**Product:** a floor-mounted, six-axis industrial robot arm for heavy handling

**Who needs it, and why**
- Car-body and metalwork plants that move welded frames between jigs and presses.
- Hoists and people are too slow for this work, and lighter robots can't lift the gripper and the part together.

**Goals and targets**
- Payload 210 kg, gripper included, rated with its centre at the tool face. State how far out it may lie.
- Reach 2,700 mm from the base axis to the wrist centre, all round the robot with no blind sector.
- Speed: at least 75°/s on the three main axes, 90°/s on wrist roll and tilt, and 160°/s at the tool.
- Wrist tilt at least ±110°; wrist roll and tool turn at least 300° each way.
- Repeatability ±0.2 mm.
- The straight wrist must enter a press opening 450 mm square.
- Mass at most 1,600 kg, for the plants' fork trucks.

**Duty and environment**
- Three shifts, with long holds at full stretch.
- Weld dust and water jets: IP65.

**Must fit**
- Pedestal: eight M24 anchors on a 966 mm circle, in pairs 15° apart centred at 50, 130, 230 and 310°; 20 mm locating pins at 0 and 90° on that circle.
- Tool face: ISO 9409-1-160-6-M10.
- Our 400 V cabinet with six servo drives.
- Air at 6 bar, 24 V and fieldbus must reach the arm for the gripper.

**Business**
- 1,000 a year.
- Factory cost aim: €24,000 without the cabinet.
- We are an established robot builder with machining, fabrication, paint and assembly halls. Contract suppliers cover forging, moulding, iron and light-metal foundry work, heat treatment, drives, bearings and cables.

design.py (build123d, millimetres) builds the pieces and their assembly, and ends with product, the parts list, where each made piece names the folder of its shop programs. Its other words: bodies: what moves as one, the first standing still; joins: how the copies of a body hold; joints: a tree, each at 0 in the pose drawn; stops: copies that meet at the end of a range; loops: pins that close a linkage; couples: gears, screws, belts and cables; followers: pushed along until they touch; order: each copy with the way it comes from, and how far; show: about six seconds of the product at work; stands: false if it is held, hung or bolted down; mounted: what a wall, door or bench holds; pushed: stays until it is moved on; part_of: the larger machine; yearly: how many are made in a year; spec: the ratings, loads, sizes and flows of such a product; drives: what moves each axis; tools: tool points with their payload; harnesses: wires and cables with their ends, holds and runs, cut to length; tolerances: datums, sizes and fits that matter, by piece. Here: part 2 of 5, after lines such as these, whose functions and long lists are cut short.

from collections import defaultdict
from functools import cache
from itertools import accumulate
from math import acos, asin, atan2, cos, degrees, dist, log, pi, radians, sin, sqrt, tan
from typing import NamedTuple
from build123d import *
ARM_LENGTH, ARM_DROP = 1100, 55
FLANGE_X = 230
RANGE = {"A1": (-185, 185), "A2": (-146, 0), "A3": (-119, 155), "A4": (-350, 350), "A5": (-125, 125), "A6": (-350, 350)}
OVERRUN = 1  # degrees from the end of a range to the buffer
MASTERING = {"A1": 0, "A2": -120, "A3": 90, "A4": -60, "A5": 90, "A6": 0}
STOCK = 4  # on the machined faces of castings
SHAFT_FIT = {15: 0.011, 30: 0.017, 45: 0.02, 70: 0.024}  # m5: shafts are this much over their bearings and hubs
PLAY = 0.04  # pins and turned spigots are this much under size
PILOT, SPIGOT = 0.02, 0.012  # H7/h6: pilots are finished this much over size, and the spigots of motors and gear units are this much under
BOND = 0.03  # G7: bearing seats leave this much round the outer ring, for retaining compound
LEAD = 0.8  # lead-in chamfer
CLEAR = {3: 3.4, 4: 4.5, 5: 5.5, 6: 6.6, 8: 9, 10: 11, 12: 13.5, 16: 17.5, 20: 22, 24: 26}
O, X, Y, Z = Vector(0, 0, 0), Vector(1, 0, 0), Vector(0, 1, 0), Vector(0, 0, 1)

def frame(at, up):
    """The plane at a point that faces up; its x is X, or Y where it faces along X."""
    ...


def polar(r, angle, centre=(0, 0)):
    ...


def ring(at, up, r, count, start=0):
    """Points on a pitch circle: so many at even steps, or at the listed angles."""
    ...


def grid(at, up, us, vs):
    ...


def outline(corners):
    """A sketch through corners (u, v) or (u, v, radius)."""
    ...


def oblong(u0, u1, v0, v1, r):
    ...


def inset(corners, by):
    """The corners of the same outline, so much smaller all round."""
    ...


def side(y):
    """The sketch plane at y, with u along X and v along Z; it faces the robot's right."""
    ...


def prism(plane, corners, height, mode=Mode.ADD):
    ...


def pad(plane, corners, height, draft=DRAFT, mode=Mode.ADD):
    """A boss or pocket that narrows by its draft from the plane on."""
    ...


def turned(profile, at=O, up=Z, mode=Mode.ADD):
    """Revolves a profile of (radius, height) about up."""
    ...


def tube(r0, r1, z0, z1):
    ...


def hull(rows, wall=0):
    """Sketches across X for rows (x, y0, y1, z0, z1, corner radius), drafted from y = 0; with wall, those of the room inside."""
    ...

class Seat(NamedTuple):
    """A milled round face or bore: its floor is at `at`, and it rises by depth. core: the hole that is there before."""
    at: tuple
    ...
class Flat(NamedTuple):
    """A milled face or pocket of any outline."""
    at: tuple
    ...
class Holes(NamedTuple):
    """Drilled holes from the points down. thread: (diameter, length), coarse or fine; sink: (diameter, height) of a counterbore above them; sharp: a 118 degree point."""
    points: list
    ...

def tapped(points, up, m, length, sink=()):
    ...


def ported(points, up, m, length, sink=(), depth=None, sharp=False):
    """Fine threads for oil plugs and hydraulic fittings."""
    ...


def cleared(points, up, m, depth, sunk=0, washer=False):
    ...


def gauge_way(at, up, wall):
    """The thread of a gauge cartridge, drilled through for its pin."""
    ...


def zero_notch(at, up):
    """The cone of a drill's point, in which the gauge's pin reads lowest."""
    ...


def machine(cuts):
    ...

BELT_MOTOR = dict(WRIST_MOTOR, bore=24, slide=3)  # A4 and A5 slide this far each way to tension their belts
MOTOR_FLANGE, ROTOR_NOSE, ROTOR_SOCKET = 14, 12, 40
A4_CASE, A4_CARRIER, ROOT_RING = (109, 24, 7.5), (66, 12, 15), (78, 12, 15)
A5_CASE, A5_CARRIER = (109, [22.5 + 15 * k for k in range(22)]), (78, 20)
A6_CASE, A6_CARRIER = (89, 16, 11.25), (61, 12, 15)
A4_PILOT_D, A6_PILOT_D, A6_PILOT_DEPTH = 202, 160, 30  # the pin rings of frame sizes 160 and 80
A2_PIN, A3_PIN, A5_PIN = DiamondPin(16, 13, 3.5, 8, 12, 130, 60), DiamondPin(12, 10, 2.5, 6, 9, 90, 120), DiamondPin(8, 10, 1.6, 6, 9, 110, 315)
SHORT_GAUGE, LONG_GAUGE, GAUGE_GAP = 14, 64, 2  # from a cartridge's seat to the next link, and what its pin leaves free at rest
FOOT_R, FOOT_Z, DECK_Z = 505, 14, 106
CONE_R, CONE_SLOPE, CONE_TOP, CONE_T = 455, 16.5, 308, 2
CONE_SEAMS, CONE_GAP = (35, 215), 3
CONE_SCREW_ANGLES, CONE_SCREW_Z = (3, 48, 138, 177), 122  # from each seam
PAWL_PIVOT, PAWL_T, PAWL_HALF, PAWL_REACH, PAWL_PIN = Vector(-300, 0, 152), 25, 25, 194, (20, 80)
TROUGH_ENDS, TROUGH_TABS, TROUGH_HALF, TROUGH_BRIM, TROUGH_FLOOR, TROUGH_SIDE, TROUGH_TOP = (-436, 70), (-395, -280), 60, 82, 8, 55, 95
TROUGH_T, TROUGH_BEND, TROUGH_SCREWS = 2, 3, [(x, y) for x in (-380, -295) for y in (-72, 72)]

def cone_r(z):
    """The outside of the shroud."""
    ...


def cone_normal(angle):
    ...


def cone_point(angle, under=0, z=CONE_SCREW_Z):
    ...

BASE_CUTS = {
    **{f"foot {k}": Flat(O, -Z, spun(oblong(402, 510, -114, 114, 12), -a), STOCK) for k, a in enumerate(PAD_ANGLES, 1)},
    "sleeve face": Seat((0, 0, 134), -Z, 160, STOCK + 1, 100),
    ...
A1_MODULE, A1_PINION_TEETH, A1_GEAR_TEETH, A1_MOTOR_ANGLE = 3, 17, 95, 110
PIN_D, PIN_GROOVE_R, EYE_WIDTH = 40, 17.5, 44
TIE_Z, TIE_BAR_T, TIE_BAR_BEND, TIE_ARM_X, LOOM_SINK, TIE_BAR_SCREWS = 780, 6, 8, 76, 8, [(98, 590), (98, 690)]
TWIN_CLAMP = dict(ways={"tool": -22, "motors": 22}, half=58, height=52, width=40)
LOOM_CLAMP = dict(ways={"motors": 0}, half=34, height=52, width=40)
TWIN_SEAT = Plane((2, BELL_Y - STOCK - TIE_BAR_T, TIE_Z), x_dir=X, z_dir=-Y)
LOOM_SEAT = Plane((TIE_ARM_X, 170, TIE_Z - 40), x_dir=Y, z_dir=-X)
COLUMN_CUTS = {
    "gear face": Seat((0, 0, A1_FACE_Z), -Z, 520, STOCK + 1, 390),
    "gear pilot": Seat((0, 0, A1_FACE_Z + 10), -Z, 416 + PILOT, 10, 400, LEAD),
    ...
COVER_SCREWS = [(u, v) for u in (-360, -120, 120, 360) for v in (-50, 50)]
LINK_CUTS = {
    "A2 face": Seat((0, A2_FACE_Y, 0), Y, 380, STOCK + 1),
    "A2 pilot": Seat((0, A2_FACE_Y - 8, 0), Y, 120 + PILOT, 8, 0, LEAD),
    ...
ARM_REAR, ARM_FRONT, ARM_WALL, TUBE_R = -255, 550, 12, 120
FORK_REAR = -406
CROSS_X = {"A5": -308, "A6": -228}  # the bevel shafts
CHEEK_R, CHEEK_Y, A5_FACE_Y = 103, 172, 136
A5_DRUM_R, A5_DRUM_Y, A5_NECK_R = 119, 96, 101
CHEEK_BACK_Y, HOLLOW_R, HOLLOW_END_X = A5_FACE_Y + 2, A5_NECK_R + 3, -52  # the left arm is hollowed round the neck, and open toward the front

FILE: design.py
CHEEK_BLEND = [(-175, 154, 92, 50), (-120, 159, 96, 42), (-70, 159, 98, 28), (-15, 159, 100, 22)]  # the left arm runs into its cheek at full height: x, y, half height, corner radius
CARRIER_Y, BELT_FLOOR_Y, SEAM_Y = -96, -104, -130
# The tension rollers (x, z) press on the backs of the side belts, and each turns about an eccentric screw
ROLLERS, ROLLER_R, ROLLER_THROW = {"A5": (-160, -16.5), "A6": (-114, 23.5)}, 28, 3
# The bevel chamber is filled from above up to the plug in the left cheek, and drained from below
FILL_PLUG, LEVEL_PLUG, DRAIN_PLUG = Vector(-254, 10, 92), Vector(-126, 150, -14), Vector(-270, 0, -94)
KNOB_R, A4_NOTCH_X, A5_GAUGE = 143, -398, Vector(0, -94, -108)
FORK_ROWS = [(FORK_REAR - STOCK, -95, 95, -95, 95, 95), (-370, -99, 99, -96, 96, 95), (-330, -117, 117, -98, 98, 89), (-285, -137, 138, -99, 99, 78),
             (-235, -147, 151, -100, 100, 68), (-180, -151, 158, -100, 100, 61), (-125, -152, 160, -99, 99, 56), (-70, -152, 160, -96, 96, 52),
             (-15, -152, 160, -90, 90, 48)]
BELT_CASE = [(-375, -64, 62), (90, -96, 88), (90, 96, 88), (-375, 64, 62)]
BELT_ROOM = [(-360, -51, 50), (60, -62, 58), (60, 62, 58), (-360, 51, 50)]
BELT_COVER_SCREWS = [(x, s * (77 + x * 0.058)) for x in (-305, -244, -183, -122, -61, 0) for s in (-1, 1)] + [polar(77, a) for a in (-45, 0, 45)]
BEVEL_WINDOW = oblong(CROSS_X["A5"] - 39, CROSS_X["A6"] + 39, -39, 39, 38)
CARRIER_FLANGE = oblong(CROSS_X["A5"] - 49, CROSS_X["A6"] + 49, -51, 51, 50)
CARRIER_SCREWS = [(x, z) for x in (-308, -268, -228) for z in (-45, 45)]
# Each buffer of A5 stands square to a milled pad on the swing housing's nose, and meets it one degree past the range; four more squeeze it by half
BUFFER_SLOPE, BUFFER_STROKE, BUFFER_T, STRIKE_X, STRIKE_Z = RANGE["A5"][1] + OVERRUN - 90, 4, 22, 155, 107
BUFFERS = [(Vector(STRIKE_X, 0, s * (STRIKE_Z + BUFFER_T)).rotate(Axis.Y, -s * (90 + BUFFER_SLOPE)), X.rotate(Axis.Y, -s * BUFFER_SLOPE)) for s in (1, -1)]
# The bearing of the A6 shaft lies between a shoulder and a circlip, which takes the gear's thrust; groove to DIN 472
SHAFT_WEB_X, SHAFT_SHOULDER_X = -306, -290
CIRCLIP_GROOVE = Seat((SHAFT_SHOULDER_X - 9, 0, 0), -X, 33.7, 1.3)

FORK_CUTS = {
    "cover face": Flat((0, SEAM_Y, 0), -Y, oblong(-400, 120, -115, 115, 42), STOCK + 1),
    "belt floor": Flat((0, BELT_FLOOR_Y, 0), -Y, BELT_ROOM, BELT_FLOOR_Y - SEAM_Y),
    "carrier recess": Flat((0, CARRIER_Y, 0), -Y, inset(CARRIER_FLANGE, -0.5), CARRIER_Y - BELT_FLOOR_Y),
    "bevel window": Flat((0, -60, 0), -Y, BEVEL_WINDOW, 36),
    "bearing seat": Seat((0, BELT_FLOOR_Y + 24, 0), -Y, 100 + BOND, 24, 90, LEAD),
    **{f"{axis} roller screw": tapped([(ROLLERS[axis][0] - ROLLER_THROW, BELT_FLOOR_Y, ROLLERS[axis][1])], -Y, 8, length) for axis, length in (("A5", 18), ("A6", 13))},
    "cover screws": tapped([(x, SEAM_Y, z) for x, z in BELT_COVER_SCREWS], -Y, 6, 15),
    "carrier screws": tapped([(x, CARRIER_Y, z) for x, z in CARRIER_SCREWS], -Y, 5, 12),
    "screw recess": Seat((0, CHEEK_Y - 12, 0), Y, 182, 13, 116),
    "gear pilot": Seat((0, A5_FACE_Y - STOCK - 1, 0), Y, 124 + PILOT, CHEEK_Y - 12 - A5_FACE_Y + STOCK + 1, 116, LEAD),
    "back face": Seat((0, A5_FACE_Y, 0), -Y, 184, STOCK + 2, 124),
    "A5 screws": cleared(ring((0, CHEEK_Y - 12, 0), Y, *A5_CARRIER), Y, 10, 28),
    "level recess": Flat(LEVEL_PLUG, Y, oblong(-14, 14, -38, 38, 13), 14),
    "level plug": ported([LEVEL_PLUG], Y, 16, 19),
    "gear face": Seat((FORK_REAR, 0, 0), -X, 210, STOCK + 1),
    "A4 pilot": Seat((FORK_REAR + 6, 0, 0), -X, 100, 6, 0, LEAD),
    "tube bearing seat": Seat((-365, 0, 0), -X, 55 + BOND, 35, 0, LEAD),
    "tube passage": Seat((-358, 0, 0), -X, 49, 7),
    "shaft bearing seat": Seat((SHAFT_SHOULDER_X, 0, 0), -X, 32 + BOND, SHAFT_SHOULDER_X - SHAFT_WEB_X, 0, LEAD),
    "circlip groove": CIRCLIP_GROOVE,
    "shaft passage": Seat((SHAFT_SHOULDER_X + 7, 0, 0), -X, 26, 7),
    "A4 screws": tapped(ring((FORK_REAR, 0, 0), -X, *A4_CARRIER), -X, 10, 22),
    "fill recess": Flat(FILL_PLUG, Z, oblong(-14, 14, -36, 36, 13), 9),
    "fill plug": ported([FILL_PLUG], Z, 16, 14),
    "drain plug": ported([DRAIN_PLUG], -Z, 16, 14, (28, 8)),
    "zero notch": zero_notch((A4_NOTCH_X, 0, -KNOB_R), -X),
    "gauge": gauge_way(A5_GAUGE, -Y, 15),
    **{f"buffer {k}": tapped([at], up, 8, 12, (50, 6)) for k, (at, up) in enumerate(BUFFERS, 1)},
}


@cache
def fork_skin():
    nose = BUFFERS[0][0].X + 3 + BUFFERS[0][0].Z * tan(radians(BUFFER_SLOPE))
    with BuildPart() as gap:
        loft([Plane.XY.offset(z) * outline(oblong(nose - max(abs(z), 14) * tan(radians(BUFFER_SLOPE)), 200, -85, 108, 40)) for z in (-120, -14, 14, 120)], ruled=True)
    with BuildPart() as part:
        loft(hull(FORK_ROWS))
        loft([Plane.YZ.offset(x) * outline([(100, -z), (y, 2 - z, r), (y, z - 2, r), (100, z)]) for x, y, z, r in CHEEK_BLEND])
        prism(side(SEAM_Y - STOCK + 8), oblong(-450, 100, -150, 150, 5), 60, Mode.SUBTRACT)
        add(gap.part, mode=Mode.SUBTRACT)
        for s in (1, -1):  # the right cheek's edges are eased, so that the nose passes them while a buffer is squeezed
            prism(side(-70), [(-230, s * 104), (-160, s * 91, 150), (0, s * 91), (0, s * 110), (-230, s * 110)], 70, Mode.SUBTRACT)
        pad(side(-85), inset(BELT_CASE, -1.5), -85 - SEAM_Y + STOCK)
        pad(side(-40), oblong(-376, -250, -66, 66, 60), 46)
        turned([(0, 74), (60, 74, 3), (68, 90), (0, 90)], O, -Y)
        # The hollow of the left arm, and its cheek with a pad for the gear unit's carrier
        turned([(0, A5_DRUM_Y), (HOLLOW_R, A5_DRUM_Y), (HOLLOW_R, CHEEK_BACK_Y, 4), (0, CHEEK_BACK_Y)], O, Y, Mode.SUBTRACT)
        prism(Plane.XY.offset(-150), oblong(HOLLOW_END_X, 150, A5_DRUM_Y, CHEEK_BACK_Y, 8), 300, Mode.SUBTRACT)
        turned([(0, A5_FACE_Y - STOCK), (88, A5_FACE_Y - STOCK), (92, CHEEK_BACK_Y), (CHEEK_R, CHEEK_BACK_Y), (CHEEK_R - 1, CHEEK_Y, 10), (0, CHEEK_Y)], O, Y)
        # Ear for the gauge of A5, and the fin with the zero notch of A4
        pad(side(-85), oblong(-14, 14, A5_GAUGE.Z - 14, -75, 12), -85 - A5_GAUGE.Y)
        for way in (1, -1):
            pad(side(0), [(A4_NOTCH_X, -90), (-345, -90), (-380, -KNOB_R - 10, 8), (A4_NOTCH_X, -KNOB_R - 10, 3)], 7 * way)
    return part.part


@cache
def fork_room():
    """The oil chamber of the bevel gears with its way to the level plug, the dry belt room and the bores of both cheeks"""
    with BuildPart() as part:
        loft([side(y) * outline(corners) for y, corners in (
            (-66, [(-361, -46, 20), (-236, -76, 10), (-182, 0, 30), (-236, 76, 10), (-361, 46, 20)]),
            (0, [(-362, -78, 20), (-240, -78, 10), (-178, 0, 30), (-240, 78, 10), (-362, 78, 20)]),
            (70, [(-354, -54, 20), (-232, -72, 10), (-180, 0, 30), (-232, 72, 10), (-354, 54, 20)]),
            (118, [(-285, -30, 20), (-200, -45, 10), (-170, 0, 30), (-200, 45, 10), (-285, 30, 20)]))], ruled=True)
        prism(Plane.YZ.offset(SHAFT_WEB_X), oblong(-22, 140, -22, 22, 21), SHAFT_SHOULDER_X + 5 - SHAFT_WEB_X, Mode.SUBTRACT)
        for seat, up in BUFFERS:  # bosses leave 10 mm round the buffers' threads
            turned([(0, -28), (15, -28, 6), (22, -8), (0, -8)], seat, up, Mode.SUBTRACT)
        turned(tube(0, 21, FORK_REAR - 34, -350), O, X)
        prism(side(136), oblong(-205, LEVEL_PLUG.X + 12, LEVEL_PLUG.Z - 12, LEVEL_PLUG.Z + 12, 10), 17)
        prism(side(120), oblong(-205, -162, LEVEL_PLUG.Z - 12, LEVEL_PLUG.Z + 12, 10), 3)
        turned([(38, -374, 4), (80, -374, 6), (80, -352, 6), (66, -340), (38, -340)], O, X)
        prism(side(-24), inset(BEVEL_WINDOW, -2), 38)
        prism(side(-50), inset(BEVEL_WINDOW, 3), 60)
        prism(side(BELT_FLOOR_Y - STOCK), inset(BELT_ROOM, 3), 70)
        turned([(0, -110), (46, -110), (46, 60), (58, 60), (58, 215), (0, 215)], O, Y)
    return part.part


def make_fork():
    with BuildPart() as part:
        add(fork_skin())
        add(fork_room(), mode=Mode.SUBTRACT)
        machine(FORK_CUTS)
    return part.part


BELT_COVER_CUTS = {
    "joint face": Flat((0, SEAM_Y, 0), Y, oblong(-400, 120, -115, 115, 42), STOCK + 1),
    "screws": cleared([(x, SEAM_Y - 12, z) for x, z in BELT_COVER_SCREWS], -Y, 6, 12, 30),
    "plug": ported([(-70, -177, 0)], -Y, 16, 16, (32, 8)),  # for the probe that measures the belts' tension
    "hose clip": tapped([(-300, -178, 10)], -Y, 8, 15, (24, 8)),
}


@cache
def belt_cover_skin():
    with BuildPart() as part:
        loft([side(y) * outline(corners) for y, corners in (
            (SEAM_Y + STOCK, BELT_CASE), (-146, inset(BELT_CASE, 1)), (-152, inset(BELT_CASE, 5)), (-158, inset(BELT_ROOM, -4)),
            (-171, inset(BELT_ROOM, 1)), (-178, inset(BELT_ROOM, 10)), (-181, inset(BELT_ROOM, 26)))], ruled=True)
        loft([side(y) * outline(inset(BELT_ROOM, by)) for y, by in ((SEAM_Y + STOCK, 2), (-160, 8), (-166, 16))], ruled=True, mode=Mode.SUBTRACT)
    return part.part


def make_belt_cover():
    with BuildPart() as part:
        add(belt_cover_skin())
        machine(BELT_COVER_CUTS)
    return part.part


# ---------------------------------------------------------------- swing housing; X points to the flange
SWING_LEFT, SWING_RIGHT, SWING_FRONT, SWING_R, NOSE_R = 50, -67, 182, 118, 104
JOURNAL_RING = (28.5, 6, 30)
RELIEF_Y, A5_SPIGOT_D, A5_SPIGOT, A6_FLOOR_X = A5_GAUGE.Y + SHORT_GAUGE, 146, 4, 127
# A web holds the ball bearing behind the bevel gear of A6. Both gears go in through its seat, and oil passes through a hole above and below it
GEAR_BEARING, BEARING_WEB_XS, GEAR_WAY_R, WEB_HOLE_Y, WEB_HOLE_Z = (35, 80, 21), (76, 97), 44, -14, 54
SWING_PLUG = Vector(106, 0, -98)  # A4 turns both plugs up for filling and down for draining
NOSE_SCREWS = {"left": Vector(142, 97, 0), "right": Vector(160, -97, 0)}  # threads for hose holders, shut by screws
# A strip beside the nose holds the gauge of A6 over the flange's rim, 8 mm behind the tool face and inside the fork's gap
A6_GAUGE_ANGLE, A6_GAUGE_X, SHORT_GAUGE_R, HOLDER_SCREW_XS = -45, FLANGE_X - 15, 7, (144, 160)
A6_GAUGE_UP = Y.rotate(Axis.X, A6_GAUGE_ANGLE)
HOLDER_SEAT = frame(A6_GAUGE_UP * (NOSE_R + 2), A6_GAUGE_UP)

SWING_CUTS = {
    "A5 face": Seat((0, SWING_LEFT, 0), Y, 2 * SWING_R + 4, 60, 130),
    "A5 pilot": Seat((0, SWING_LEFT - A5_SPIGOT - 1, 0), Y, A5_SPIGOT_D + PILOT, A5_SPIGOT + 1, 138, 0.5),
    "A5 pin": A5_PIN.seat((0, SWING_LEFT, 0), Y),
    "A5 case screws": tapped(ring((0, SWING_LEFT, 0), Y, *A5_CASE), Y, 8, 16),
    "journal face": Seat((0, SWING_RIGHT, 0), -Y, 186, 14),
    "journal seat": Seat((0, SWING_RIGHT + 5, 0), -Y, 70, 5, 0, LEAD),
    "bearing seat": Seat((0, SWING_RIGHT + 14, 0), -Y, 47 + BOND, 9, 0, 0.5),
    "tube passage": Seat((0, -42, 0), -Y, 45, 11),
    "journal screws": tapped(ring((0, SWING_RIGHT + 5, 0), -Y, *JOURNAL_RING), -Y, 5, 12),
    "A6 face": Seat((SWING_FRONT, 0, 0), X, 230, STOCK + 1, 130),
    "A6 pilot": Seat((SWING_FRONT - A6_PILOT_DEPTH, 0, 0), X, A6_PILOT_D + PILOT, A6_PILOT_DEPTH, 140, LEAD),
    "A6 recess": Seat((A6_FLOOR_X, 0, 0), X, 150, SWING_FRONT - A6_PILOT_DEPTH - A6_FLOOR_X, 78),
    "gear bearing seat": Seat((BEARING_WEB_XS[0] - 2, 0, 0), X, GEAR_BEARING[1] + PILOT, GEAR_BEARING[2] + 2, GEAR_BEARING[1] - 2 * STOCK, 0.4),
    "oil holes": Holes([(BEARING_WEB_XS[1], WEB_HOLE_Y, way * WEB_HOLE_Z) for way in (1, -1)], X, 12, GEAR_BEARING[2] + 2),
    "A6 case screws": tapped(ring((SWING_FRONT, 0, 0), X, *A6_CASE), X, 8, 16),
    "fill plug": ported([SWING_PLUG], -Z, 16, 14, (28, 10), depth=34),
    **{f"strike pad {k}": Flat((STRIKE_X, 0, s * STRIKE_Z), Z * s, oblong(-36, 38, -34, 34, 11), STOCK) for k, s in ((1, 1), (2, -1))},
    **{f"{name} nose screw": tapped([at], Y if at.Y > 0 else -Y, 8, 12, (20, 10))._replace(depth=14) for name, at in NOSE_SCREWS.items()},
    "drain plug": ported([(0, 0, -108)], -Z, 16, 16, (28, 9)),
    "zero notch": zero_notch((A5_GAUGE + Y * SHORT_GAUGE).rotate(Axis.Y, -MASTERING["A5"]), -Y),
    "holder screws": tapped([HOLDER_SEAT.from_local_coords((x, 0)) for x in HOLDER_SCREW_XS], A6_GAUGE_UP, 5, 10),
}

@cache
def swing_skin():
    sweep_slope = tan(radians(BUFFER_SLOPE + BUFFER_STROKE))
    with BuildPart() as part:
        turned([(0, 0), (92, 0), (96, 70, 80), (NOSE_R + 1, 110, 80), (NOSE_R, SWING_FRONT + STOCK), (0, SWING_FRONT + STOCK)], O, X)
        # Reliefs in which the cheeks pass
        prism(side(RELIEF_Y), [(-20, -120), (124 + 120 * sweep_slope, -120), (124, 0, 60), (124 + 120 * sweep_slope, 120), (-20, 120)], 40, Mode.SUBTRACT)
        turned([(0, 60), (72, 60), (100, 90), (0, 90)], O, -Y, Mode.SUBTRACT)
        turned(tube(0, SWING_R - 2, 45, 120), O, Y, Mode.SUBTRACT)
        turned([(0, SWING_RIGHT - STOCK), (96, SWING_RIGHT - STOCK, 22), (112, -20, 150), (SWING_R - 1, 25, 100), (SWING_R, SWING_LEFT + STOCK), (0, SWING_LEFT + STOCK)], O, Y)
        for way in (1, -1):
            pad(frame(Z * way * (STRIKE_Z - 10), Z * way), oblong(STRIKE_X - 31, SWING_FRONT + STOCK, -31, 31, 18), 12, 30)
        for y, width in ((-22, 28), (20, -26)):  # lugs on the back
            pad(side(y), oblong(-122, -90, 20, 48, 5), width)
        pad(HOLDER_SEAT.offset(-6), oblong(130, 173, -16, 16, 8), 6, 30)
        for angle in (*range(30, 151, 15), *range(210, 331, 15)):  # scallops round the nose
            pad(Plane.XY.rotated((angle, 0, 0)).offset(NOSE_R + 1), oblong(171, 179, -6, 6, 3.5), -4, 10, Mode.SUBTRACT)
    return part.part


@cache
def swing_room():
    """The oil chamber of the bevel pair"""
    with BuildPart() as part:
        turned([(0, -45), (78, -45, 16), (94, 18, 10), (70, 26, 6), (70, 110), (0, 110)], O, Y)
        turned([(0, 30), (41, 30), (41, BEARING_WEB_XS[0]), (GEAR_WAY_R, BEARING_WEB_XS[1]), (GEAR_WAY_R, A6_FLOOR_X + STOCK), (71, A6_FLOOR_X + STOCK, 4), (71, 240), (0, 240)], O, X)
        loft([Plane.YZ.offset(x) * outline(oblong(right, 20, -half, half, 28)) for x, right, half in ((10, -42, 74), (A6_FLOOR_X + 10, -50, 66))])
        turned(tube(GEAR_BEARING[1] / 2 - STOCK, NOSE_R, *BEARING_WEB_XS), O, X, Mode.SUBTRACT)
    return part.part


def make_swing_housing():
    with BuildPart() as part:
        add(swing_skin())
        add(swing_room(), mode=Mode.SUBTRACT)
        machine(SWING_CUTS)
    return part.part


# ---------------------------------------------------------------- turned pieces; profiles are (radius, height)
def lathe_piece(profile, cuts=None, grooves=()):
    with BuildPart() as part:
        turned(profile)
        for r, z, width in grooves:
            turned(tube(r, r + 20, z, z + width), mode=Mode.SUBTRACT)
        if cuts:
            machine(cuts)
    return part.part


ROOT_LENGTH, ROOT_SPIGOT, ROOT_BORE_R = 128, 120 - PLAY, A4_PILOT_D / 2
WRIST_ROOT = [(50, -6), (59, -6), (ROOT_SPIGOT / 2, -5), (ROOT_SPIGOT / 2, 0), (TUBE_R - 1, 0), (TUBE_R, 1), (TUBE_R, ROOT_LENGTH - 1), (TUBE_R - 1, ROOT_LENGTH),
              (ROOT_BORE_R + 1, ROOT_LENGTH), (ROOT_BORE_R, ROOT_LENGTH - 1), (ROOT_BORE_R, 21), (ROOT_BORE_R - 3, 18), (50, 18)]
ROOT_GROOVES = [(TUBE_R - 1, 69, 2)]
KNOB_UP = Vector(*polar(1, -30), 0)
ROOT_CUTS = {"arm screws": cleared(ring(O, -Z, *ROOT_RING), -Z, 12, 18),
             "case screws": tapped(ring(Z * ROOT_LENGTH, Z, *A4_CASE), Z, 8, 16),
             "gauge cartridge": tapped([KNOB_UP * TUBE_R + Z * 96], KNOB_UP, 8, 10)}


def make_wrist_root():
    return lathe_piece(WRIST_ROOT, ROOT_CUTS, ROOT_GROOVES)


# Tool face to ISO 9409-1-160-6-M10: centring 100 H7, dowel 10 H7
FLANGE_T = 20
TOOL_FLANGE = [(25, 1), (26, 0), (99, 0), (100, 1), (100, FLANGE_T - 1), (99, FLANGE_T), (51, FLANGE_T), (50, FLANGE_T - 1), (50, FLANGE_T - 8), (25, FLANGE_T - 8)]
FLANGE_CUTS = {"tool threads": tapped(ring(Z * FLANGE_T, Z, 80, 6, 30), Z, 10, FLANGE_T + 3),
               "dowel": Holes([(80, 0, FLANGE_T)], Z, 10, 12, reamed=True),
               "zero notch": zero_notch((*polar(100, A6_GAUGE_ANGLE), FLANGE_T + A6_GAUGE_X - FLANGE_X), Vector(polar(1, A6_GAUGE_ANGLE))),
               "carrier screws": cleared(ring(Z * (FLANGE_T - 9), Z, *A6_CARRIER), Z, 8, FLANGE_T - 9, 10)}


def make_tool_flange():
    return lathe_piece(TOOL_FLANGE, FLANGE_CUTS)


CHEEK_CAP = [(0, 18), (54, 18), (54, 0), (61, 0), (62 - PLAY / 2, 1), (62 - PLAY / 2, 12), (65, 12), (65, 22), (63, 24), (46, 24), (43, 21), (0, 21)]


def make_cheek_cap():
    return lathe_piece(CHEEK_CAP)


# Seats for a 6914 bearing outside, and for a shaft seal and a needle bearing inside
JOURNAL_R, JOURNAL_SEAL_Z, JOURNAL_NEEDLE_Z = (70 + SHAFT_FIT[70]) / 2, 8, 25
JOURNAL = [(17, JOURNAL_SEAL_Z), (21, JOURNAL_SEAL_Z), (21, 0.5), (21.5, 0), (34.2, 0), (JOURNAL_R, 0.8), (JOURNAL_R, 34), (38.5, 34), (39, 34.5), (39, 40.5), (38.5, 41),
           (19, 41), (18.5, 40.5), (18.5, JOURNAL_NEEDLE_Z), (17, JOURNAL_NEEDLE_Z)]
JOURNAL_CUTS = {"screws": cleared(ring(Z * 35, Z, *JOURNAL_RING), Z, 5, 35, 7)}


def make_swing_journal():
    return lathe_piece(JOURNAL, JOURNAL_CUTS)


# It holds the seal of the A5 tube, and passes the thrust of that tube's bearing to the A4 carrier
SEAL_RING = [(17, 10), (21, 10), (21, 2.5), (21.5, 2), (24, 2), (24, 0), (27, 0), (27.5, 0.5), (27.5, 22.5), (27, 23), (17, 23)]


def make_seal_ring():
    return lathe_piece(SEAL_RING)


SLEEVE = [(48, 10), (50, 4), (56, 0), (75, 0), (76, 1), (76, 10), (54.9, 10), (54.9, 285), (53.5, 288), (51, 288), (48, 282)]
SLEEVE_GROOVE = (52.6, 18, 4)
SLEEVE_CUTS = {"screws": cleared(ring(O, -Z, 66, 4, 45), -Z, 6, 10)}


def make_cable_sleeve():
    return lathe_piece(SLEEVE, SLEEVE_CUTS, [SLEEVE_GROOVE])


# ---------------------------------------------------------------- gears, pulleys and shafts
def key_size(d):
    """Width, height and depth in the shaft of a DIN 6885 key; tubes take the low form."""
    return {15: (5, 5, 3), 24: (8, 7, 4), 28: (8, 7, 4), 30: (6, 4, 2.5), 45: (6, 4, 2.5)}[d]


def keyway(d):
    """Width of a hub's keyway, and its reach from the axis."""
    width, height, sunk = key_size(d)
    return width, d / 2 - sunk + height + 0.3


def cut_keyway(d, z0, z1):
    width, reach = keyway(d)
    prism(Plane.XY.offset(z0), [(0, -width / 2), (reach, -width / 2), (reach, width / 2), (0, width / 2)], z1 - z0, Mode.SUBTRACT)


def keyseat(d, z, length):
    width, _, sunk = key_size(d)
    return Flat((d / 2 - sunk, 0, z), X, oblong(-width / 2, width / 2, -length / 2, length / 2, width / 2), sunk + 1)


def hub_cuts(bore, outside, z):
    """The hole of the set screw that faces the keyway; only its last 10 mm are tapped."""
    mouth = min(outside, bore / 2 + 10)
    way_in = {"way in": Holes([(-outside, 0, z)], -X, 5.2, outside - mouth)} if outside > mouth else {}
    return {**way_in, "set screw": tapped([(-mouth, 0, z)], -X, 5, mouth - bore / 2 + 2)}


def gap_angle(r, pitch_r, teeth, backlash, pressure=20):
    """Half the angle of an involute tooth gap at a radius."""
    involute = lambda a: tan(a) - a
    base = pitch_r * cos(radians(pressure))
    return pi / (2 * teeth) + backlash / (2 * pitch_r) - involute(radians(pressure)) + involute(acos(min(base / r, 1)))


SPUR_BACKLASH = 0.16
# The A6 shaft floats in its motor on a hardened and greased involute spline: 10 MPa at the motor's peak, with half the teeth bearing.
# Its flanks have 25 degrees in place of the 30 of ISO 4156
SPLINE, SPLINE_LENGTH = dict(teeth=23, module=0.6, backlash=0.02, pressure=25), 36
SPLINE_NECK = (6.1, 42, 50, 5)  # for the hob to run out: radius, from, to, fillet


def tooth_gaps(z0, z1, teeth, module=A1_MODULE, backlash=SPUR_BACKLASH, pressure=20, depth=1.25):
    pitch_r = module * teeth / 2
    root, tip = pitch_r - depth * module, pitch_r + 1.2 * module
    start = max(root + module / 6, pitch_r * cos(radians(pressure)))
    flank = [polar(r, degrees(gap_angle(r, pitch_r, teeth, backlash, pressure))) for r in (root, *(start + (tip - start) * k / 6 for k in range(7)))]
    other = [(x, -y) for x, y in flank]
    gap = Face(Wire([Edge.make_spline([Vector(p) for p in flank[1:]]), Edge.make_line(flank[-1], other[-1]), Edge.make_spline([Vector(p) for p in other[:0:-1]]),
                     *Wire.make_polygon([other[1], other[0], flank[0], flank[1]], close=False).edges()]))
    return [Pos(0, 0, z0) * Rot(0, 0, 360 * (k + 0.5) / teeth) * Solid.extrude(gap, Z * (z1 - z0)) for k in range(teeth)]


GEAR_WIDTH, PINION_WIDTH, PINION_LENGTH = 30, 32, 100
GEAR_TIP, PINION_TIP = (A1_MODULE * (teeth + 2) / 2 for teeth in (A1_GEAR_TEETH, A1_PINION_TEETH))
CENTRE_GEAR = [(60, 1), (61, 0), (GEAR_TIP - 1, 0), (GEAR_TIP, 1), (GEAR_TIP, GEAR_WIDTH - 1), (GEAR_TIP - 1, GEAR_WIDTH), (61, GEAR_WIDTH), (60, GEAR_WIDTH - 1)]
GEAR_RING = (71, 8)
CENTRE_GEAR_CUTS = {"screws": cleared(ring(Z * (GEAR_WIDTH - 9), Z, *GEAR_RING), Z, 8, GEAR_WIDTH - 9, 10)}
PINION = [(7.5, 0), (PINION_TIP - 1, 0), (PINION_TIP, 1), (PINION_TIP, PINION_WIDTH - 1), (PINION_TIP - 1, PINION_WIDTH), (19, PINION_WIDTH), (18, PINION_WIDTH + 1),
          (18, 62), (14, 62), (14, PINION_LENGTH - 1), (13, PINION_LENGTH), (4.5, PINION_LENGTH), (4.5, 9), (7.5, 9)]
PINION_CUTS = {"keyseat": keyseat(28, 81, 28)}


def make_centre_gear():
    with BuildPart() as part:
        turned(CENTRE_GEAR)
        add(tooth_gaps(0, GEAR_WIDTH, A1_GEAR_TEETH), mode=Mode.SUBTRACT)
        machine(CENTRE_GEAR_CUTS)
    return part.part


def make_a1_pinion():
    with BuildPart() as part:
        turned(PINION)
        add(tooth_gaps(0, PINION_WIDTH, A1_PINION_TEETH), mode=Mode.SUBTRACT)
        machine(PINION_CUTS)
    return part.part


# Ground spiral mitre gears in an oil bath, for 11 m/s, with the cones' apex at the origin. At this spiral angle their thrust points to the spacer in both directions
BEVEL_MODULE, BEVEL_TEETH, BEVEL_SPIRAL, BEVEL_BACKLASH, BEVEL_FRONT, BEVEL_BACK = 3.5, 20, 15, 0.1, 26, 50
BEVEL_GEARS = {"Shaft bevel gear": (15, "right"), "Tube bevel gear": (30, "left"), "A6 shaft gear": (15, "left")}  # bore, hand
BEVEL_R = BEVEL_MODULE * BEVEL_TEETH / 2


def bevel_blank(bore):
    rise = BEVEL_MODULE / sqrt(2)
    tip = (BEVEL_R + rise, BEVEL_R - rise)
    return [(bore / 2, BEVEL_FRONT + 0.5), (bore / 2 + 0.5, BEVEL_FRONT), (tip[0] * BEVEL_FRONT / tip[1], BEVEL_FRONT), tip, (BEVEL_R - 5, BEVEL_R + 5),
            (22, BEVEL_R + 5), (22, BEVEL_BACK - 0.5), (21.5, BEVEL_BACK), (bore / 2 + 0.5, BEVEL_BACK), (bore / 2, BEVEL_BACK - 0.5)]


def bevel_cuts(bore):
    return hub_cuts(bore, 22, BEVEL_BACK - 5)


def bevel_gap():
    """A tooth gap on the back cone, as (across, up from the pitch line)."""
    cone = BEVEL_R * sqrt(2)
    flank = []
    for height in (-1.2, -0.7, -0.3, 0.1, 0.6, 1.25):
        r = cone + height * BEVEL_MODULE
        angle = gap_angle(r, cone, BEVEL_TEETH * sqrt(2), BEVEL_BACKLASH)
        flank.append((r * sin(angle), r * cos(angle) - cone))
    return [(-t, h) for t, h in flank[::-1]] + flank


def bevel_section(share, hand):
    """The tooth gap at that share of the cone's length."""
    points = [Vector(BEVEL_R + up / sqrt(2), across, BEVEL_R - up / sqrt(2)) * share for across, up in bevel_gap()]
    left, right = points[:len(points) // 2], points[len(points) // 2:]
    twist = degrees(sqrt(2) * tan(radians(BEVEL_SPIRAL)) * log(share))
    gap = Wire([Edge.make_spline(left), Edge.make_line(left[-1], right[0]), Edge.make_spline(right), Edge.make_line(right[-1], left[0])])
    return gap.rotate(Axis.Z, twist if hand == "right" else -twist)


def make_bevel_gear(name):
    bore, hand = BEVEL_GEARS[name]
    gap = Solid.make_loft([bevel_section(share, hand) for share in (0.6, 0.75, 0.9, 1.1)])
    with BuildPart() as part:
        turned(bevel_blank(bore))
        add([Rot(0, 0, 360 * k / BEVEL_TEETH) * gap for k in range(BEVEL_TEETH)], mode=Mode.SUBTRACT)
        cut_keyway(bore, BEVEL_FRONT, BEVEL_BACK)
        machine(bevel_cuts(bore))
    return part.part


# Spacers carry each gear's thrust to its bearing, and their length sets the mesh; the post lifts a roller to the outer belt: bore, outside, length
SPACERS = {"Shaft spacer": (15.1, 20, 5), "A6 shaft spacer": (15.1, 20, 12), "Tube spacer": (30.1, 35, 3), "A5 tube spacer": (30.1, 36, 7), "Roller post": (8.5, 22, 27)}


def spacer(name):
    bore, outside, length = SPACERS[name]
    return lathe_piece(tube(bore / 2, outside / 2, 0, length))


def make_shaft_spacer():
    return spacer("Shaft spacer")


def make_a6_shaft_spacer():
    return spacer("A6 shaft spacer")


def make_tube_spacer():
    return spacer("Tube spacer")


def make_a5_tube_spacer():
    return spacer("A5 tube spacer")


def make_roller_post():
    return spacer("Roller post")


# HTD 8M pulleys with one flange each; the two of a belt face opposite ways.
# A lip in the bore stops each on the end of its shaft, and two threads beside the lip take a puller.
PULLEY_TEETH, PULLEY_R, PULLEY_WIDTH, PULLEY_FLANGE, PULLEY_LIP, PULLER_R = 28, 35, 25, 2, 2, 27
GROOVE_R, GROOVE_DEPTH, GROOVE_FLANK, TOOTH_TIP_R = 2.65, 3.6, 7, 1
BELT_WIDTH, BELT_BACK = 20, 2.6
PULLEYS = {"Shaft pulley": (15, -Z), "Cross pulley": (15, Z), "Tube pulley": (30, Z), "A4 pulley": (45, Z)}  # bore, and the side of the lip
PULLEY_RIM = [(PULLEY_R + 4, 0), (PULLEY_R + 4, PULLEY_FLANGE), (PULLEY_R, PULLEY_FLANGE), (PULLEY_R, PULLEY_WIDTH - 0.5), (PULLEY_R - 0.5, PULLEY_WIDTH)]


def belt_groove():
    apex = PULLEY_R - GROOVE_DEPTH + GROOVE_R - GROOVE_R / sin(radians(GROOVE_FLANK))
    tip, half_pitch = PULLEY_R - 0.2, pi * PULLEY_R / PULLEY_TEETH - 0.05
    flank = [(tip, (tip - apex) * tan(radians(GROOVE_FLANK)), TOOTH_TIP_R), (tip + 0.1, half_pitch)]
    return [*((u, -v, *r) for u, v, *r in flank[::-1]), (apex, 0, GROOVE_R), *flank, (PULLEY_R + 4, 0)]


def cut_belt_grooves():
    groove = Solid.extrude(Plane.XY.offset(PULLEY_FLANGE) * outline(belt_groove()), Z * PULLEY_WIDTH)
    add([Rot(0, 0, 360 * k / PULLEY_TEETH) * groove for k in range(PULLEY_TEETH)], mode=Mode.SUBTRACT)


def pulley_bore(name):
    """From the mouth to the lip."""
    bore, lip = PULLEYS[name]
    r, stop = bore / 2, PULLEY_WIDTH - PULLEY_LIP
    return [(u, v if lip is Z else PULLEY_WIDTH - v) for u, v in ((r + 0.5, 0), (r, 0.5), (r, stop), (r - PULLEY_LIP, stop), (r - PULLEY_LIP, PULLEY_WIDTH))]


def pulley_cuts(name):
    bore, lip = PULLEYS[name]
    return {**hub_cuts(bore, PULLEY_R, (PULLEY_FLANGE + PULLEY_WIDTH) / 2), "puller": tapped(ring(Z * PULLEY_WIDTH if lip is Z else O, lip, PULLER_R, 2, 90), lip, 5, 8)}


def pulley(name):
    bore, lip = PULLEYS[name]
    with BuildPart() as part:
        turned([*PULLEY_RIM, *pulley_bore(name)[::-1 if lip is Z else 1]])
        cut_belt_grooves()
        cut_keyway(bore, 0, PULLEY_WIDTH)
        machine(pulley_cuts(name))
    return part.part


def make_shaft_pulley():
    return pulley("Shaft pulley")


def make_cross_pulley():
    return pulley("Cross pulley")


def make_tube_pulley():
    return pulley("Tube pulley")


def make_a4_pulley():
    return pulley("A4 pulley")


PULLEY_X = {"A5": -228, "A4": -199}
PULLEY_Y = {"A6": -106, "A5": -133}
DRAW_SCREW = {"A5": 90, "A4": 110}  # the length of the M8 screw that draws a motor pulley's shank into its rotor


def pulley_neck(axis):
    return PULLEY_X[axis] - ARM_REAR - ROTOR_NOSE


def draw_screw_seat(axis):
    return DRAW_SCREW[axis] - pulley_neck(axis) - ROTOR_SOCKET - 17


def motor_pulley_blank(axis):
    neck, r, seat = -pulley_neck(axis), BELT_MOTOR["bore"] / 2, draw_screw_seat(axis)
    end = neck - ROTOR_SOCKET + 2
    return [(4.5, end), (r - 1, end), (r, end + 1), (r, neck), (19, neck), (19, 0), *PULLEY_RIM, (7.5, PULLEY_WIDTH), (7.5, seat), (4.5, seat)]


def motor_pulley_key(axis):
    return BELT_MOTOR["bore"], -pulley_neck(axis) - 19, 28


def motor_pulley(axis):
    with BuildPart() as part:
        turned(motor_pulley_blank(axis))
        cut_belt_grooves()
        machine({"keyseat": keyseat(*motor_pulley_key(axis))})
    return part.part


def make_a4_motor_pulley():
    return motor_pulley("A4")


def make_a5_motor_pulley():
    return motor_pulley("A5")


class Shaft(NamedTuple):
    """A ground shaft or tube with a keyseat at each end, or a spline in place of the first.

    seats: how far from each end it is m5, for hubs and ball bearings; between them it is h5, for seals and needles.
    race, lip: the middles of the hardened stretches on which a needle bearing and a shaft seal run.
    cup, nose: the bore and depth of a seat in its first and its last end.
    slim: up to here it leaves room for a ring that is bonded on. holes: what is drilled along its bore.
    bonded: its seats leave room for retaining compound, since pressing would load a gear unit's bearings."""
    d: float
    bore: float
    length: float
    seats: tuple
    race: float = 0
    lip: float = 0
    cup: tuple = ()
    nose: tuple = ()
    key_ends: tuple = (12, 12)
    slim: float = 0
    holes: dict = {}
    spline: float = 0
    bonded: bool = False

    @property
    def keys(self):
        return [(self.key_ends[0], 20), (self.length - self.key_ends[1], 20)][bool(self.spline):]

    def cuts(self):
        return {f"keyseat {k}": keyseat(self.d, *key) for k, key in enumerate(self.keys, 1)} | self.holes

    def rounds(self):
        """(diameter, from, to) of each stretch."""
        seat, first, last = self.d + (-BOND if self.bonded else SHAFT_FIT[self.d]), self.seats[0], self.length - self.seats[1]
        stretches = (seat, 0, first), (self.d - 0.02, first, self.slim), (self.d - 0.005, max(first, self.slim), last), (seat, last, self.length)
        return [(d, z0, z1) for d, z0, z1 in stretches if z1 > z0]

    def profile(self):
        (r0, _), *steps, (r1, end) = [(d / 2, z) for d, *span in self.rounds() for z in span]
        inner = self.bore / 2
        start = [(inner, self.cup[1]), (self.cup[0] / 2, self.cup[1]), (self.cup[0] / 2, 0)] if self.cup else [(inner, 0)]
        finish = [(self.nose[0] / 2, end), (self.nose[0] / 2, end - self.nose[1]), (inner, end - self.nose[1])] if self.nose else [(inner, end)]
        return [*start, (r0 - 0.3, 0), (r0, 0.3), *steps, (r1, end - 0.3), (r1 - 0.3, end), *finish]


# Each long shaft is located in the wrist alone. At the elbow it floats in a needle bearing or in the motor's socket, and draws out with the wrist.
MOTOR_SOCKET_X = ARM_REAR - 26  # where the A6 shaft ends in its motor
SHAFT_X = {"A6": MOTOR_SOCKET_X, **{axis: x + PULLEY_LIP for axis, x in PULLEY_X.items()}}
SHAFT_Y = {axis: PULLEY_WIDTH - PULLEY_LIP - y for axis, y in PULLEY_Y.items()}  # the outer ends, from the wrist's middle plane
A4_FACE_X, CROSS_SHAFT_Y = ARM_LENGTH + FORK_REAR, 84
# A ball bearing slides in a honed seat of the A5 tube and steadies the A6 shaft against whirl
STEADY_X = 0
STEADY_Z = STEADY_X - SHAFT_X["A5"]
STEADY_HOLES = {"steady way": Holes([O], -Z, 21.2, STEADY_Z - 16), "steady seat": Holes([O], -Z, 21, STEADY_Z + 14, reamed=True)}
A5_TUBE = Shaft(30, 20, ARM_LENGTH + CROSS_X["A5"] - BEVEL_FRONT - SHAFT_X["A5"], (24, 45), race=37, lip=942, nose=(21, 21), holes=STEADY_HOLES)
# A needle bearing in the tube's nose, behind the seal, and the ball bearing in the fork carry the overhung gear of the A6 shaft
NOSE_NEEDLE_Z = A5_TUBE.length - A5_TUBE.nose[1]
A6_RACE = SHAFT_X["A5"] + NOSE_NEEDLE_Z + 8 - SHAFT_X["A6"]
A6_SHAFT = Shaft(15, 0, ARM_LENGTH + CROSS_X["A6"] - BEVEL_FRONT - SHAFT_X["A6"], (0, 46), race=A6_RACE, slim=A6_RACE - 14, spline=SPLINE_NECK[1])
A4_TUBE = Shaft(45, 36, A4_FACE_X - 62 - SHAFT_X["A4"], (24, 39), race=39, cup=(37, 16), key_ends=(12, 16))
BEVEL_SHAFTS = {axis: Shaft(15, 0, y - BEVEL_FRONT, (y - BEVEL_FRONT, 0), lip=60) for axis, y in SHAFT_Y.items()}
CROSS_TUBE = Shaft(30, 20, SHAFT_Y["A6"] - BEVEL_FRONT, (24, 36), race=34, lip=63, cup=(21, 20))
CROSS_SHAFT = Shaft(15, 0, SHAFT_Y["A5"] + CROSS_SHAFT_Y, (34, 24), race=205, lip=194, key_ends=(16, 12), bonded=True)


def make_a6_shaft():
    r, z0, z1, radius = SPLINE_NECK
    with BuildPart() as part:
        turned(A6_SHAFT.profile())
        turned(oblong(r, r + 10, z0 - radius, z1 + radius, radius), mode=Mode.SUBTRACT)
        add(tooth_gaps(0, A6_SHAFT.spline, **SPLINE), mode=Mode.SUBTRACT)
        machine(A6_SHAFT.cuts())
    return part.part


def make_a5_tube():
    return lathe_piece(A5_TUBE.profile(), A5_TUBE.cuts())


def make_a4_tube():
    return lathe_piece(A4_TUBE.profile(), A4_TUBE.cuts())


def make_bevel_shaft():
    return lathe_piece(BEVEL_SHAFTS["A5"].profile(), BEVEL_SHAFTS["A5"].cuts())


def make_a6_bevel_shaft():
    return lathe_piece(BEVEL_SHAFTS["A6"].profile(), BEVEL_SHAFTS["A6"].cuts())


def make_cross_tube():
    return lathe_piece(CROSS_TUBE.profile(), CROSS_TUBE.cuts())


def make_cross_shaft():
    return lathe_piece(CROSS_SHAFT.profile(), CROSS_SHAFT.cuts())


# The carrier of both bevel shafts lies in the fork's side sketch, with z = 0 on the floor of its recess.
CARRIER_TOP, CARRIER_PLUG, CARRIER_BEARING, CARRIER_SEAL = 8, 41, 13, 8
CARRIER_CUTS = {
    **{f"{axis} outer seat": Seat((x, 0, CARRIER_TOP - CARRIER_BEARING), Z, 42 + BOND, CARRIER_BEARING, 0, LEAD) for axis, x in CROSS_X.items()},
    **{f"{axis} seal seat": Seat((x, 0, CARRIER_TOP - CARRIER_BEARING - CARRIER_SEAL), Z, 35, CARRIER_SEAL, 0, 0.4) for axis, x in CROSS_X.items()},
    **{f"{axis} passage": Seat((x, 0, CARRIER_BEARING - CARRIER_PLUG - 1), Z, 29, 16) for axis, x in CROSS_X.items()},
    "screws": cleared([(x, z, CARRIER_TOP) for x, z in CARRIER_SCREWS], Z, 5, CARRIER_TOP),
    **{f"{axis} inner seat": Seat((x, 0, CARRIER_BEARING - CARRIER_PLUG), -Z, 42 + BOND, CARRIER_BEARING, 0, LEAD) for axis, x in CROSS_X.items()},
}


def make_bevel_carrier():
    with BuildPart() as part:
        prism(Plane.XY, CARRIER_FLANGE, CARRIER_TOP)
        prism(Plane.XY.offset(-CARRIER_PLUG), inset(BEVEL_WINDOW, PLAY), CARRIER_PLUG)
        machine(CARRIER_CUTS)
    return part.part


# ---------------------------------------------------------------- counterbalance
# Oil from two nitrogen accumulators acts on the rod side of the piston and pulls the horn back: 105 bar with the rod in, 140 bar and 30 kN with it out.
# A bursting disc on the oil gallery lets go below the 250 bar of the rod gland, and blows downward.
BALANCER_BAR, BURST_BAR = 140, 210
CYLINDER_BORE, BARREL_D, ROD_D = 63, 80, 35
FOOT_BACK, FOOT_FACE, HEAD_BACK, HEAD_FRONT, BARREL_SEAT = 56, 80, 360, 410, 4
TIE_BOLT, TIE_ROD, ACCUMULATOR_Y, HEAD_HALF = 37, 380, 95, 114
PISTON_LENGTH, ROD_LENGTH, ROD_THREAD, ROD_PITCH, ROD_END = 50, 394, 32, 2, 85
ROD_GROUND = 34.92  # 20 um of chrome bring the rod to 35 f7
HOOD_BACK, HOOD_HALF, HOOD_TOP, HOOD_HEM, HOOD_T, HOOD_BEND = -195, 152, 160, -112, 2, 3
HOOD_BEVEL = {1: 126, -1: 68}  # toward the tower, and outward
FRONT_PLATE_T, HOOD_LIP = 8, 4
HOOD_FRONT = HEAD_FRONT + FRONT_PLATE_T
HOOD_WINDOWS, HOOD_SLOT = [oblong(78, 402, -96, 82, 6), oblong(-176, -72, -96, 82, 6)], [(-52, -130), (52, -130), (52, 52, 50), (-52, 52, 50)]
HOOD_BAND_XS = (54, 76)
HOOD_SCREW_ZS = (-92, 10)

FOOT_CUTS = {
    "right face": Seat((0, -EYE_WIDTH / 2, 0), -Y, 100, STOCK + 1),
    "bush seat": Seat((0, EYE_WIDTH / 2 + STOCK, 0), -Y, 48, EYE_WIDTH + STOCK, 0, LEAD),
    "left face": Seat((0, EYE_WIDTH / 2, 0), Y, 100, STOCK + 1),
    "barrel face": Seat((FOOT_FACE, 0, 0), X, 150, STOCK + 1),
    "barrel seat": Seat((FOOT_FACE - BARREL_SEAT, 0, 0), X, BARREL_D, BARREL_SEAT, 0, LEAD),
    "tie bolts": tapped(grid(X * FOOT_FACE, X, (-TIE_BOLT, TIE_BOLT), (-TIE_BOLT, TIE_BOLT)), X, 12, 28),
    "breather": Holes([(FOOT_FACE - BARREL_SEAT, 28, 0)], X, 3, 22),
    "grease way": Holes([(0, 0, -43)], -Z, 5, 21, (6, 8)),
    "hood screw": tapped([(64, 0, HOOD_TOP - HOOD_T)], Z, 5, 12, (40, STOCK + 1)),
}


@cache
def cylinder_foot_skin():
    with BuildPart() as part:
        for way in (1, -1):
            pad(side(0), [(-43, -43, 42), (66, -43), (66, 43), (-43, 43, 42)], way * (EYE_WIDTH / 2 + 2.5))
            pad(side(0), oblong(FOOT_BACK - 1, FOOT_FACE + STOCK, -52, 52, 4), way * 50, 1.5)
            pad(side(0), oblong(54, 74, 45, HOOD_TOP - HOOD_T + 3, 3), way * 9)
    return part.part


def make_cylinder_foot():
    with BuildPart() as part:
        add(cylinder_foot_skin())
        machine(FOOT_CUTS)
    return part.part


GALLERY_X, RELIEF_PORT_Y, HEAD_HEIGHT = HEAD_BACK + 26, 66, 100
HEAD_CUTS = {
    "rear face": Flat(X * HEAD_BACK, -X, oblong(-135, 135, -70, 70, 42), 2),
    "barrel seat": Seat(X * (HEAD_BACK + BARREL_SEAT), -X, BARREL_D, BARREL_SEAT, 0, LEAD),
    "seal recess": Seat(X * (HEAD_BACK + BARREL_SEAT + 2.4), -X, 74, 2.4),
    "oil chamber": Seat(X * (GALLERY_X + 6), -X, 50, 32 - BARREL_SEAT - 2.4),
    "ports": ported(grid(X * HEAD_BACK, -X, (-ACCUMULATOR_Y, ACCUMULATOR_Y), [0]), -X, 20, 20, depth=28),
    "tie bolts": cleared(grid(X * HEAD_BACK, -X, (-TIE_BOLT, TIE_BOLT), (-TIE_BOLT, TIE_BOLT)), -X, 12, 52),
    "front face": Flat(X * HEAD_FRONT, X, oblong(-135, 135, -70, 70, 42), 2),
    "gland seat": Seat(X * (HEAD_FRONT - 14), X, 45, 14, 0, LEAD),
    "rod passage": Seat(X * (GALLERY_X + 5), X, ROD_D + 1, 5),
    **{f"gallery {k}": ported([(GALLERY_X, s * HEAD_HALF, 0)], Y * s, 10, 10, depth=HEAD_HALF - 22) for k, s in ((1, 1), (2, -1))},
    "relief port": ported([(GALLERY_X, RELIEF_PORT_Y, -HEAD_HEIGHT / 2)], -Z, 12, 15, depth=HEAD_HEIGHT / 2),
}


def make_cylinder_head():
    with BuildPart() as part:
        with Locations(((HEAD_BACK + HEAD_FRONT) / 2, 0, 0)):
            Box(HEAD_FRONT - HEAD_BACK, 2 * HEAD_HALF, HEAD_HEIGHT)
        machine(HEAD_CUTS)
    return part.part


BARREL_LENGTH = HEAD_BACK - FOOT_FACE + 2 * BARREL_SEAT
BARREL = [(CYLINDER_BORE / 2, 2), (CYLINDER_BORE / 2 + 1, 0), (39, 0), ((BARREL_D - PLAY) / 2, 1), ((BARREL_D - PLAY) / 2, BARREL_LENGTH - 1), (39, BARREL_LENGTH),
          (CYLINDER_BORE / 2 + 1, BARREL_LENGTH), (CYLINDER_BORE / 2, BARREL_LENGTH - 2)]
PISTON = [(0, 0), (30.3, 0), (31.3, 1), (31.3, PISTON_LENGTH - 1), (30.3, PISTON_LENGTH), (0, PISTON_LENGTH)]
# The thread is blind, so that no oil passes along it
PISTON_CUTS = {"rod thread": Holes([Z * PISTON_LENGTH], Z, 24 - ROD_PITCH, ROD_THREAD + 8, (24, ROD_THREAD + 4)), "spanner holes": Holes(ring(O, -Z, 22, 2), -Z, 6, 8)}
GUIDE_GROOVES, SEAL_GROOVE = [(30, 4, 9.7), (30, 36.3, 9.7)], (26.5, 21, 8)  # to ISO 10766 and ISO 5597
PISTON_GROOVES = [*GUIDE_GROOVES, SEAL_GROOVE]
PISTON_ROD = [(0, -ROD_THREAD), (10, -ROD_THREAD), (12, 2 - ROD_THREAD), (12, 0), (16.5, 0), (ROD_GROUND / 2, 3), (ROD_GROUND / 2, ROD_LENGTH - 3), (16.5, ROD_LENGTH),
              (12, ROD_LENGTH), (12, ROD_LENGTH + ROD_THREAD - 2), (10, ROD_LENGTH + ROD_THREAD), (0, ROD_LENGTH + ROD_THREAD)]
ROD_RELIEFS = [(9.8, -6, 6), (9.8, ROD_LENGTH, 6)]


def headed_pin(length, head_r, face):
    r = (PIN_D - PLAY) / 2
    return [(0, -length), (r - 1, -length), (r, 3 - length), (r, 0), (head_r, 0), (head_r, 6), (head_r - 3, 9), *face]


def pin_groove(face, screw):
    """The groove into which a set screw locks the pin."""
    return PIN_GROOVE_R, face.at[1] - screw.points[0].Y - 5.5, 11


PIVOT_PIN, PIVOT_GROOVE = headed_pin(250, 34, [(0, 9)]), pin_groove(COLUMN_CUTS["pivot face"], COLUMN_CUTS["pin screw"])
HORN_PIN, HORN_GROOVE = headed_pin(173, 29, [(15, 9), (12, 3), (0, 3)]), pin_groove(LINK_CUTS["horn face"], LINK_CUTS["pin screw"])


def make_cylinder_barrel():
    return lathe_piece(BARREL)


def make_piston():
    return lathe_piece(PISTON, PISTON_CUTS, PISTON_GROOVES)


def make_piston_rod():
    return lathe_piece(PISTON_ROD, grooves=ROD_RELIEFS)


def make_pivot_pin():
    return lathe_piece(PIVOT_PIN, grooves=[PIVOT_GROOVE])


def make_horn_pin():
    return lathe_piece(HORN_PIN, grooves=[HORN_GROOVE])


# ---------------------------------------------------------------- sheet and plate
class Plate(NamedTuple):
    """A flat blank: its outline, round holes (u, v, d) and windows."""
    t: float
    corners: list
    holes: list = ()
    windows: list = ()


def plate_piece(plate, cuts=None):
    with BuildPart() as part:
        prism(Plane.XY, plate.corners, plate.t)
        for window in plate.windows:
            prism(Plane.XY, window, plate.t, Mode.SUBTRACT)
        for u, v, d in plate.holes:
            with Locations((u, v)):
                Hole(d / 2)
        if cuts:
            machine(cuts)
    return part.part


def hood_section(hem, *bend):
    left, right = ([(s * HOOD_HALF, HOOD_TOP - bevel, *bend), (s * (HOOD_HALF - bevel), HOOD_TOP, *bend)] for s, bevel in HOOD_BEVEL.items())
    return [(-HOOD_HALF, hem), (HOOD_HALF, hem), *left, *right[::-1]]


HOOD_INSIDE = inset(hood_section(HOOD_HEM - HOOD_T, 8), HOOD_T + 0.1)
FRONT_PLATE = Plate(FRONT_PLATE_T, [HOOD_INSIDE[0], (-120, -138, 8), (120, -138, 8), *HOOD_INSIDE[1:]],
                    [(0, 0, ROD_D + 4), *((u, v, CLEAR[12]) for u in (-TIE_BOLT, TIE_BOLT) for v in (-TIE_BOLT, TIE_BOLT))])
FRONT_PLATE_CUTS = {f"hood screws {k}": tapped([(s * (HOOD_HALF - HOOD_T - 0.1), z, FRONT_PLATE_T / 2) for z in HOOD_SCREW_ZS], X * s, 5, 12) for k, s in ((1, 1), (2, -1))}
FRONT_PLATE_THREADS = tapped([(-126, z, FRONT_PLATE_T) for z in (-91, 91)], Z, 8, FRONT_PLATE_T + 3)  # for lifting eyes, shut by screws
HOOD_END = Plate(HOOD_T, HOOD_INSIDE)


def make_hood_front():
    return plate_piece(FRONT_PLATE, {**FRONT_PLATE_CUTS, "eyes": FRONT_PLATE_THREADS})


def make_hood_end():
    return plate_piece(HOOD_END)

def make_hood():
    with BuildPart() as part:
        prism(Plane.YZ.offset(HOOD_BACK), hood_section(HOOD_HEM, HOOD_BEND + HOOD_T), HOOD_FRONT + HOOD_LIP - HOOD_BACK)
        prism(Plane.YZ.offset(HOOD_BACK), inset(hood_section(HOOD_HEM - 10, HOOD_BEND + HOOD_T), HOOD_T), HOOD_FRONT + HOOD_LIP - HOOD_BACK, Mode.SUBTRACT)
        for opening in (*HOOD_WINDOWS, HOOD_SLOT):
            prism(side(10 - HOOD_HALF), opening, 20, Mode.SUBTRACT)
        for z in HOOD_SCREW_ZS:
            turned(tube(0, 3, -200, 200), (HOOD_FRONT - FRONT_PLATE_T / 2, 0, z), Y, Mode.SUBTRACT)
        turned(tube(0, 3, -5, 5), FOOT_CUTS["hood screw"].points[0], Z, Mode.SUBTRACT)
    return part.part


def make_hood_band():
    x0, x1 = HOOD_BAND_XS
    with BuildPart() as part:
        prism(Plane.YZ.offset(x0), inset(hood_section(HOOD_HEM + HOOD_T, HOOD_BEND + HOOD_T), -HOOD_T), x1 - x0)
        prism(Plane.YZ.offset(x0), hood_section(HOOD_HEM - 10, HOOD_BEND + HOOD_T), x1 - x0, Mode.SUBTRACT)
        turned(tube(0, 3, -5, 5), FOOT_CUTS["hood screw"].points[0], Z, Mode.SUBTRACT)
    return part.part


CONE_HOLE_R, CONE_BEND = 365, 6
SHROUD_CUTS = {f"screw {a}": cleared([cone_point(a)], cone_normal(a), 6, CONE_T + 1) for a in CONE_SCREW_ANGLES}
CONE_HEM = (cone_r(DECK_Z + 1.5), DECK_Z + 1.5)
SHROUD = [CONE_HEM, (cone_r(CONE_TOP), CONE_TOP, CONE_BEND + CONE_T), (CONE_HOLE_R, CONE_TOP), (CONE_HOLE_R, CONE_TOP - CONE_T),
          (cone_r(CONE_TOP - CONE_T) - CONE_T / cos(radians(CONE_SLOPE)), CONE_TOP - CONE_T, CONE_BEND), polar(-CONE_T, CONE_SLOPE, CONE_HEM)]


def make_shroud():
    with BuildPart() as part:
        turned(SHROUD)
        split(bisect_by=side(CONE_GAP / 2), keep=Keep.BOTTOM)
        machine(SHROUD_CUTS)
    return part.part


TROUGH_WALL = [(TROUGH_ENDS[0], TROUGH_SIDE, 8), (TROUGH_TABS[0], TROUGH_TOP - 12), (TROUGH_TABS[1], TROUGH_TOP - 12), (TROUGH_ENDS[1], TROUGH_SIDE, 8)]


def make_cable_trough():
    t, outer, inner = TROUGH_T, TROUGH_BEND + TROUGH_T, TROUGH_BEND
    half = [(TROUGH_HALF, TROUGH_FLOOR, outer), (TROUGH_HALF, TROUGH_TOP - t, inner), (TROUGH_BRIM, TROUGH_TOP - t), (TROUGH_BRIM, TROUGH_TOP),
            (TROUGH_HALF - t, TROUGH_TOP, outer), (TROUGH_HALF - t, TROUGH_FLOOR + t, inner)]
    with BuildPart() as part:
        prism(Plane.YZ.offset(TROUGH_ENDS[0]), [(way * y, *rest) for way in (1, -1) for y, *rest in half[::way]], TROUGH_ENDS[1] - TROUGH_ENDS[0])
        prism(side(TROUGH_BRIM), [(TROUGH_ENDS[0], 0), *TROUGH_WALL[:2], *((x, TROUGH_TOP) for x in TROUGH_TABS), *TROUGH_WALL[2:], (TROUGH_ENDS[1], 0)], 2 * TROUGH_BRIM, Mode.INTERSECT)
        machine({"screws": cleared(BASE_CUTS["trough screws"].points, Z, 6, t)})
    return part.part


LINK_COVER = Plate(2, oblong(-385, 435, -58, 58, 6), [(u, v, CLEAR[6]) for u, v in COVER_SCREWS])
# The tie bar reaches from the tower over A1, in the column's (x, z), with a notch for the peg; its arm is folded into the motor's well
TIE_ARM_ZS, TIE_ARM_END, TIE_FOLD_X = (LOOM_SEAT.origin.Z - 25, LOOM_SEAT.origin.Z + 25), 208, TIE_ARM_X - TIE_BAR_BEND
TIE_BAR = [(TIE_FOLD_X - 4, TIE_ARM_ZS[1]), (TIE_FOLD_X - 4, TIE_Z + 20, 8), (-58, TIE_Z + 20, 8), (-58, TIE_Z - 20, 8), (30, 700, 30), (55, 576, 10), (108, 576, 6),
           (108, 630, 4), (88, 634, 6), (88, 668, 6), (108, 672, 4), (108, 704, 6), (TIE_FOLD_X - 4, 704), (TIE_FOLD_X - 4, TIE_ARM_ZS[0])]


def loom_screws(clamp, seat=Plane.XY):
    return tapped([seat.from_local_coords((way * (clamp["half"] - 8), 0)) for way in (-1, 1)], seat.z_dir, 6, TIE_BAR_T + 2)


TIE_BAR_CUTS = {"twin clamp": loom_screws(TWIN_CLAMP, TWIN_SEAT), "loom clamp": loom_screws(LOOM_CLAMP, LOOM_SEAT)}
PAWL = Plate(PAWL_T, oblong(-PAWL_HALF, PAWL_HALF, -PAWL_HALF, PAWL_REACH + PAWL_HALF, PAWL_HALF))
PAWL_CUTS = {"pivot": Holes([Z * PAWL_T], Z, PAWL_PIN[0] + 0.1, PAWL_T + 2, reamed=True)}
GAUGE_HOLDER = Plate(8, oblong(HOLDER_SCREW_XS[0] - 9, A6_GAUGE_X + SHORT_GAUGE_R, -10, 10, 4))
HOLDER_CUTS = {"screws": cleared([(x, 0, GAUGE_HOLDER.t) for x in HOLDER_SCREW_XS], Z, 5, GAUGE_HOLDER.t),
               "gauge": tapped([(A6_GAUGE_X, 0, GAUGE_HOLDER.t)], Z, 8, GAUGE_HOLDER.t + 3)}
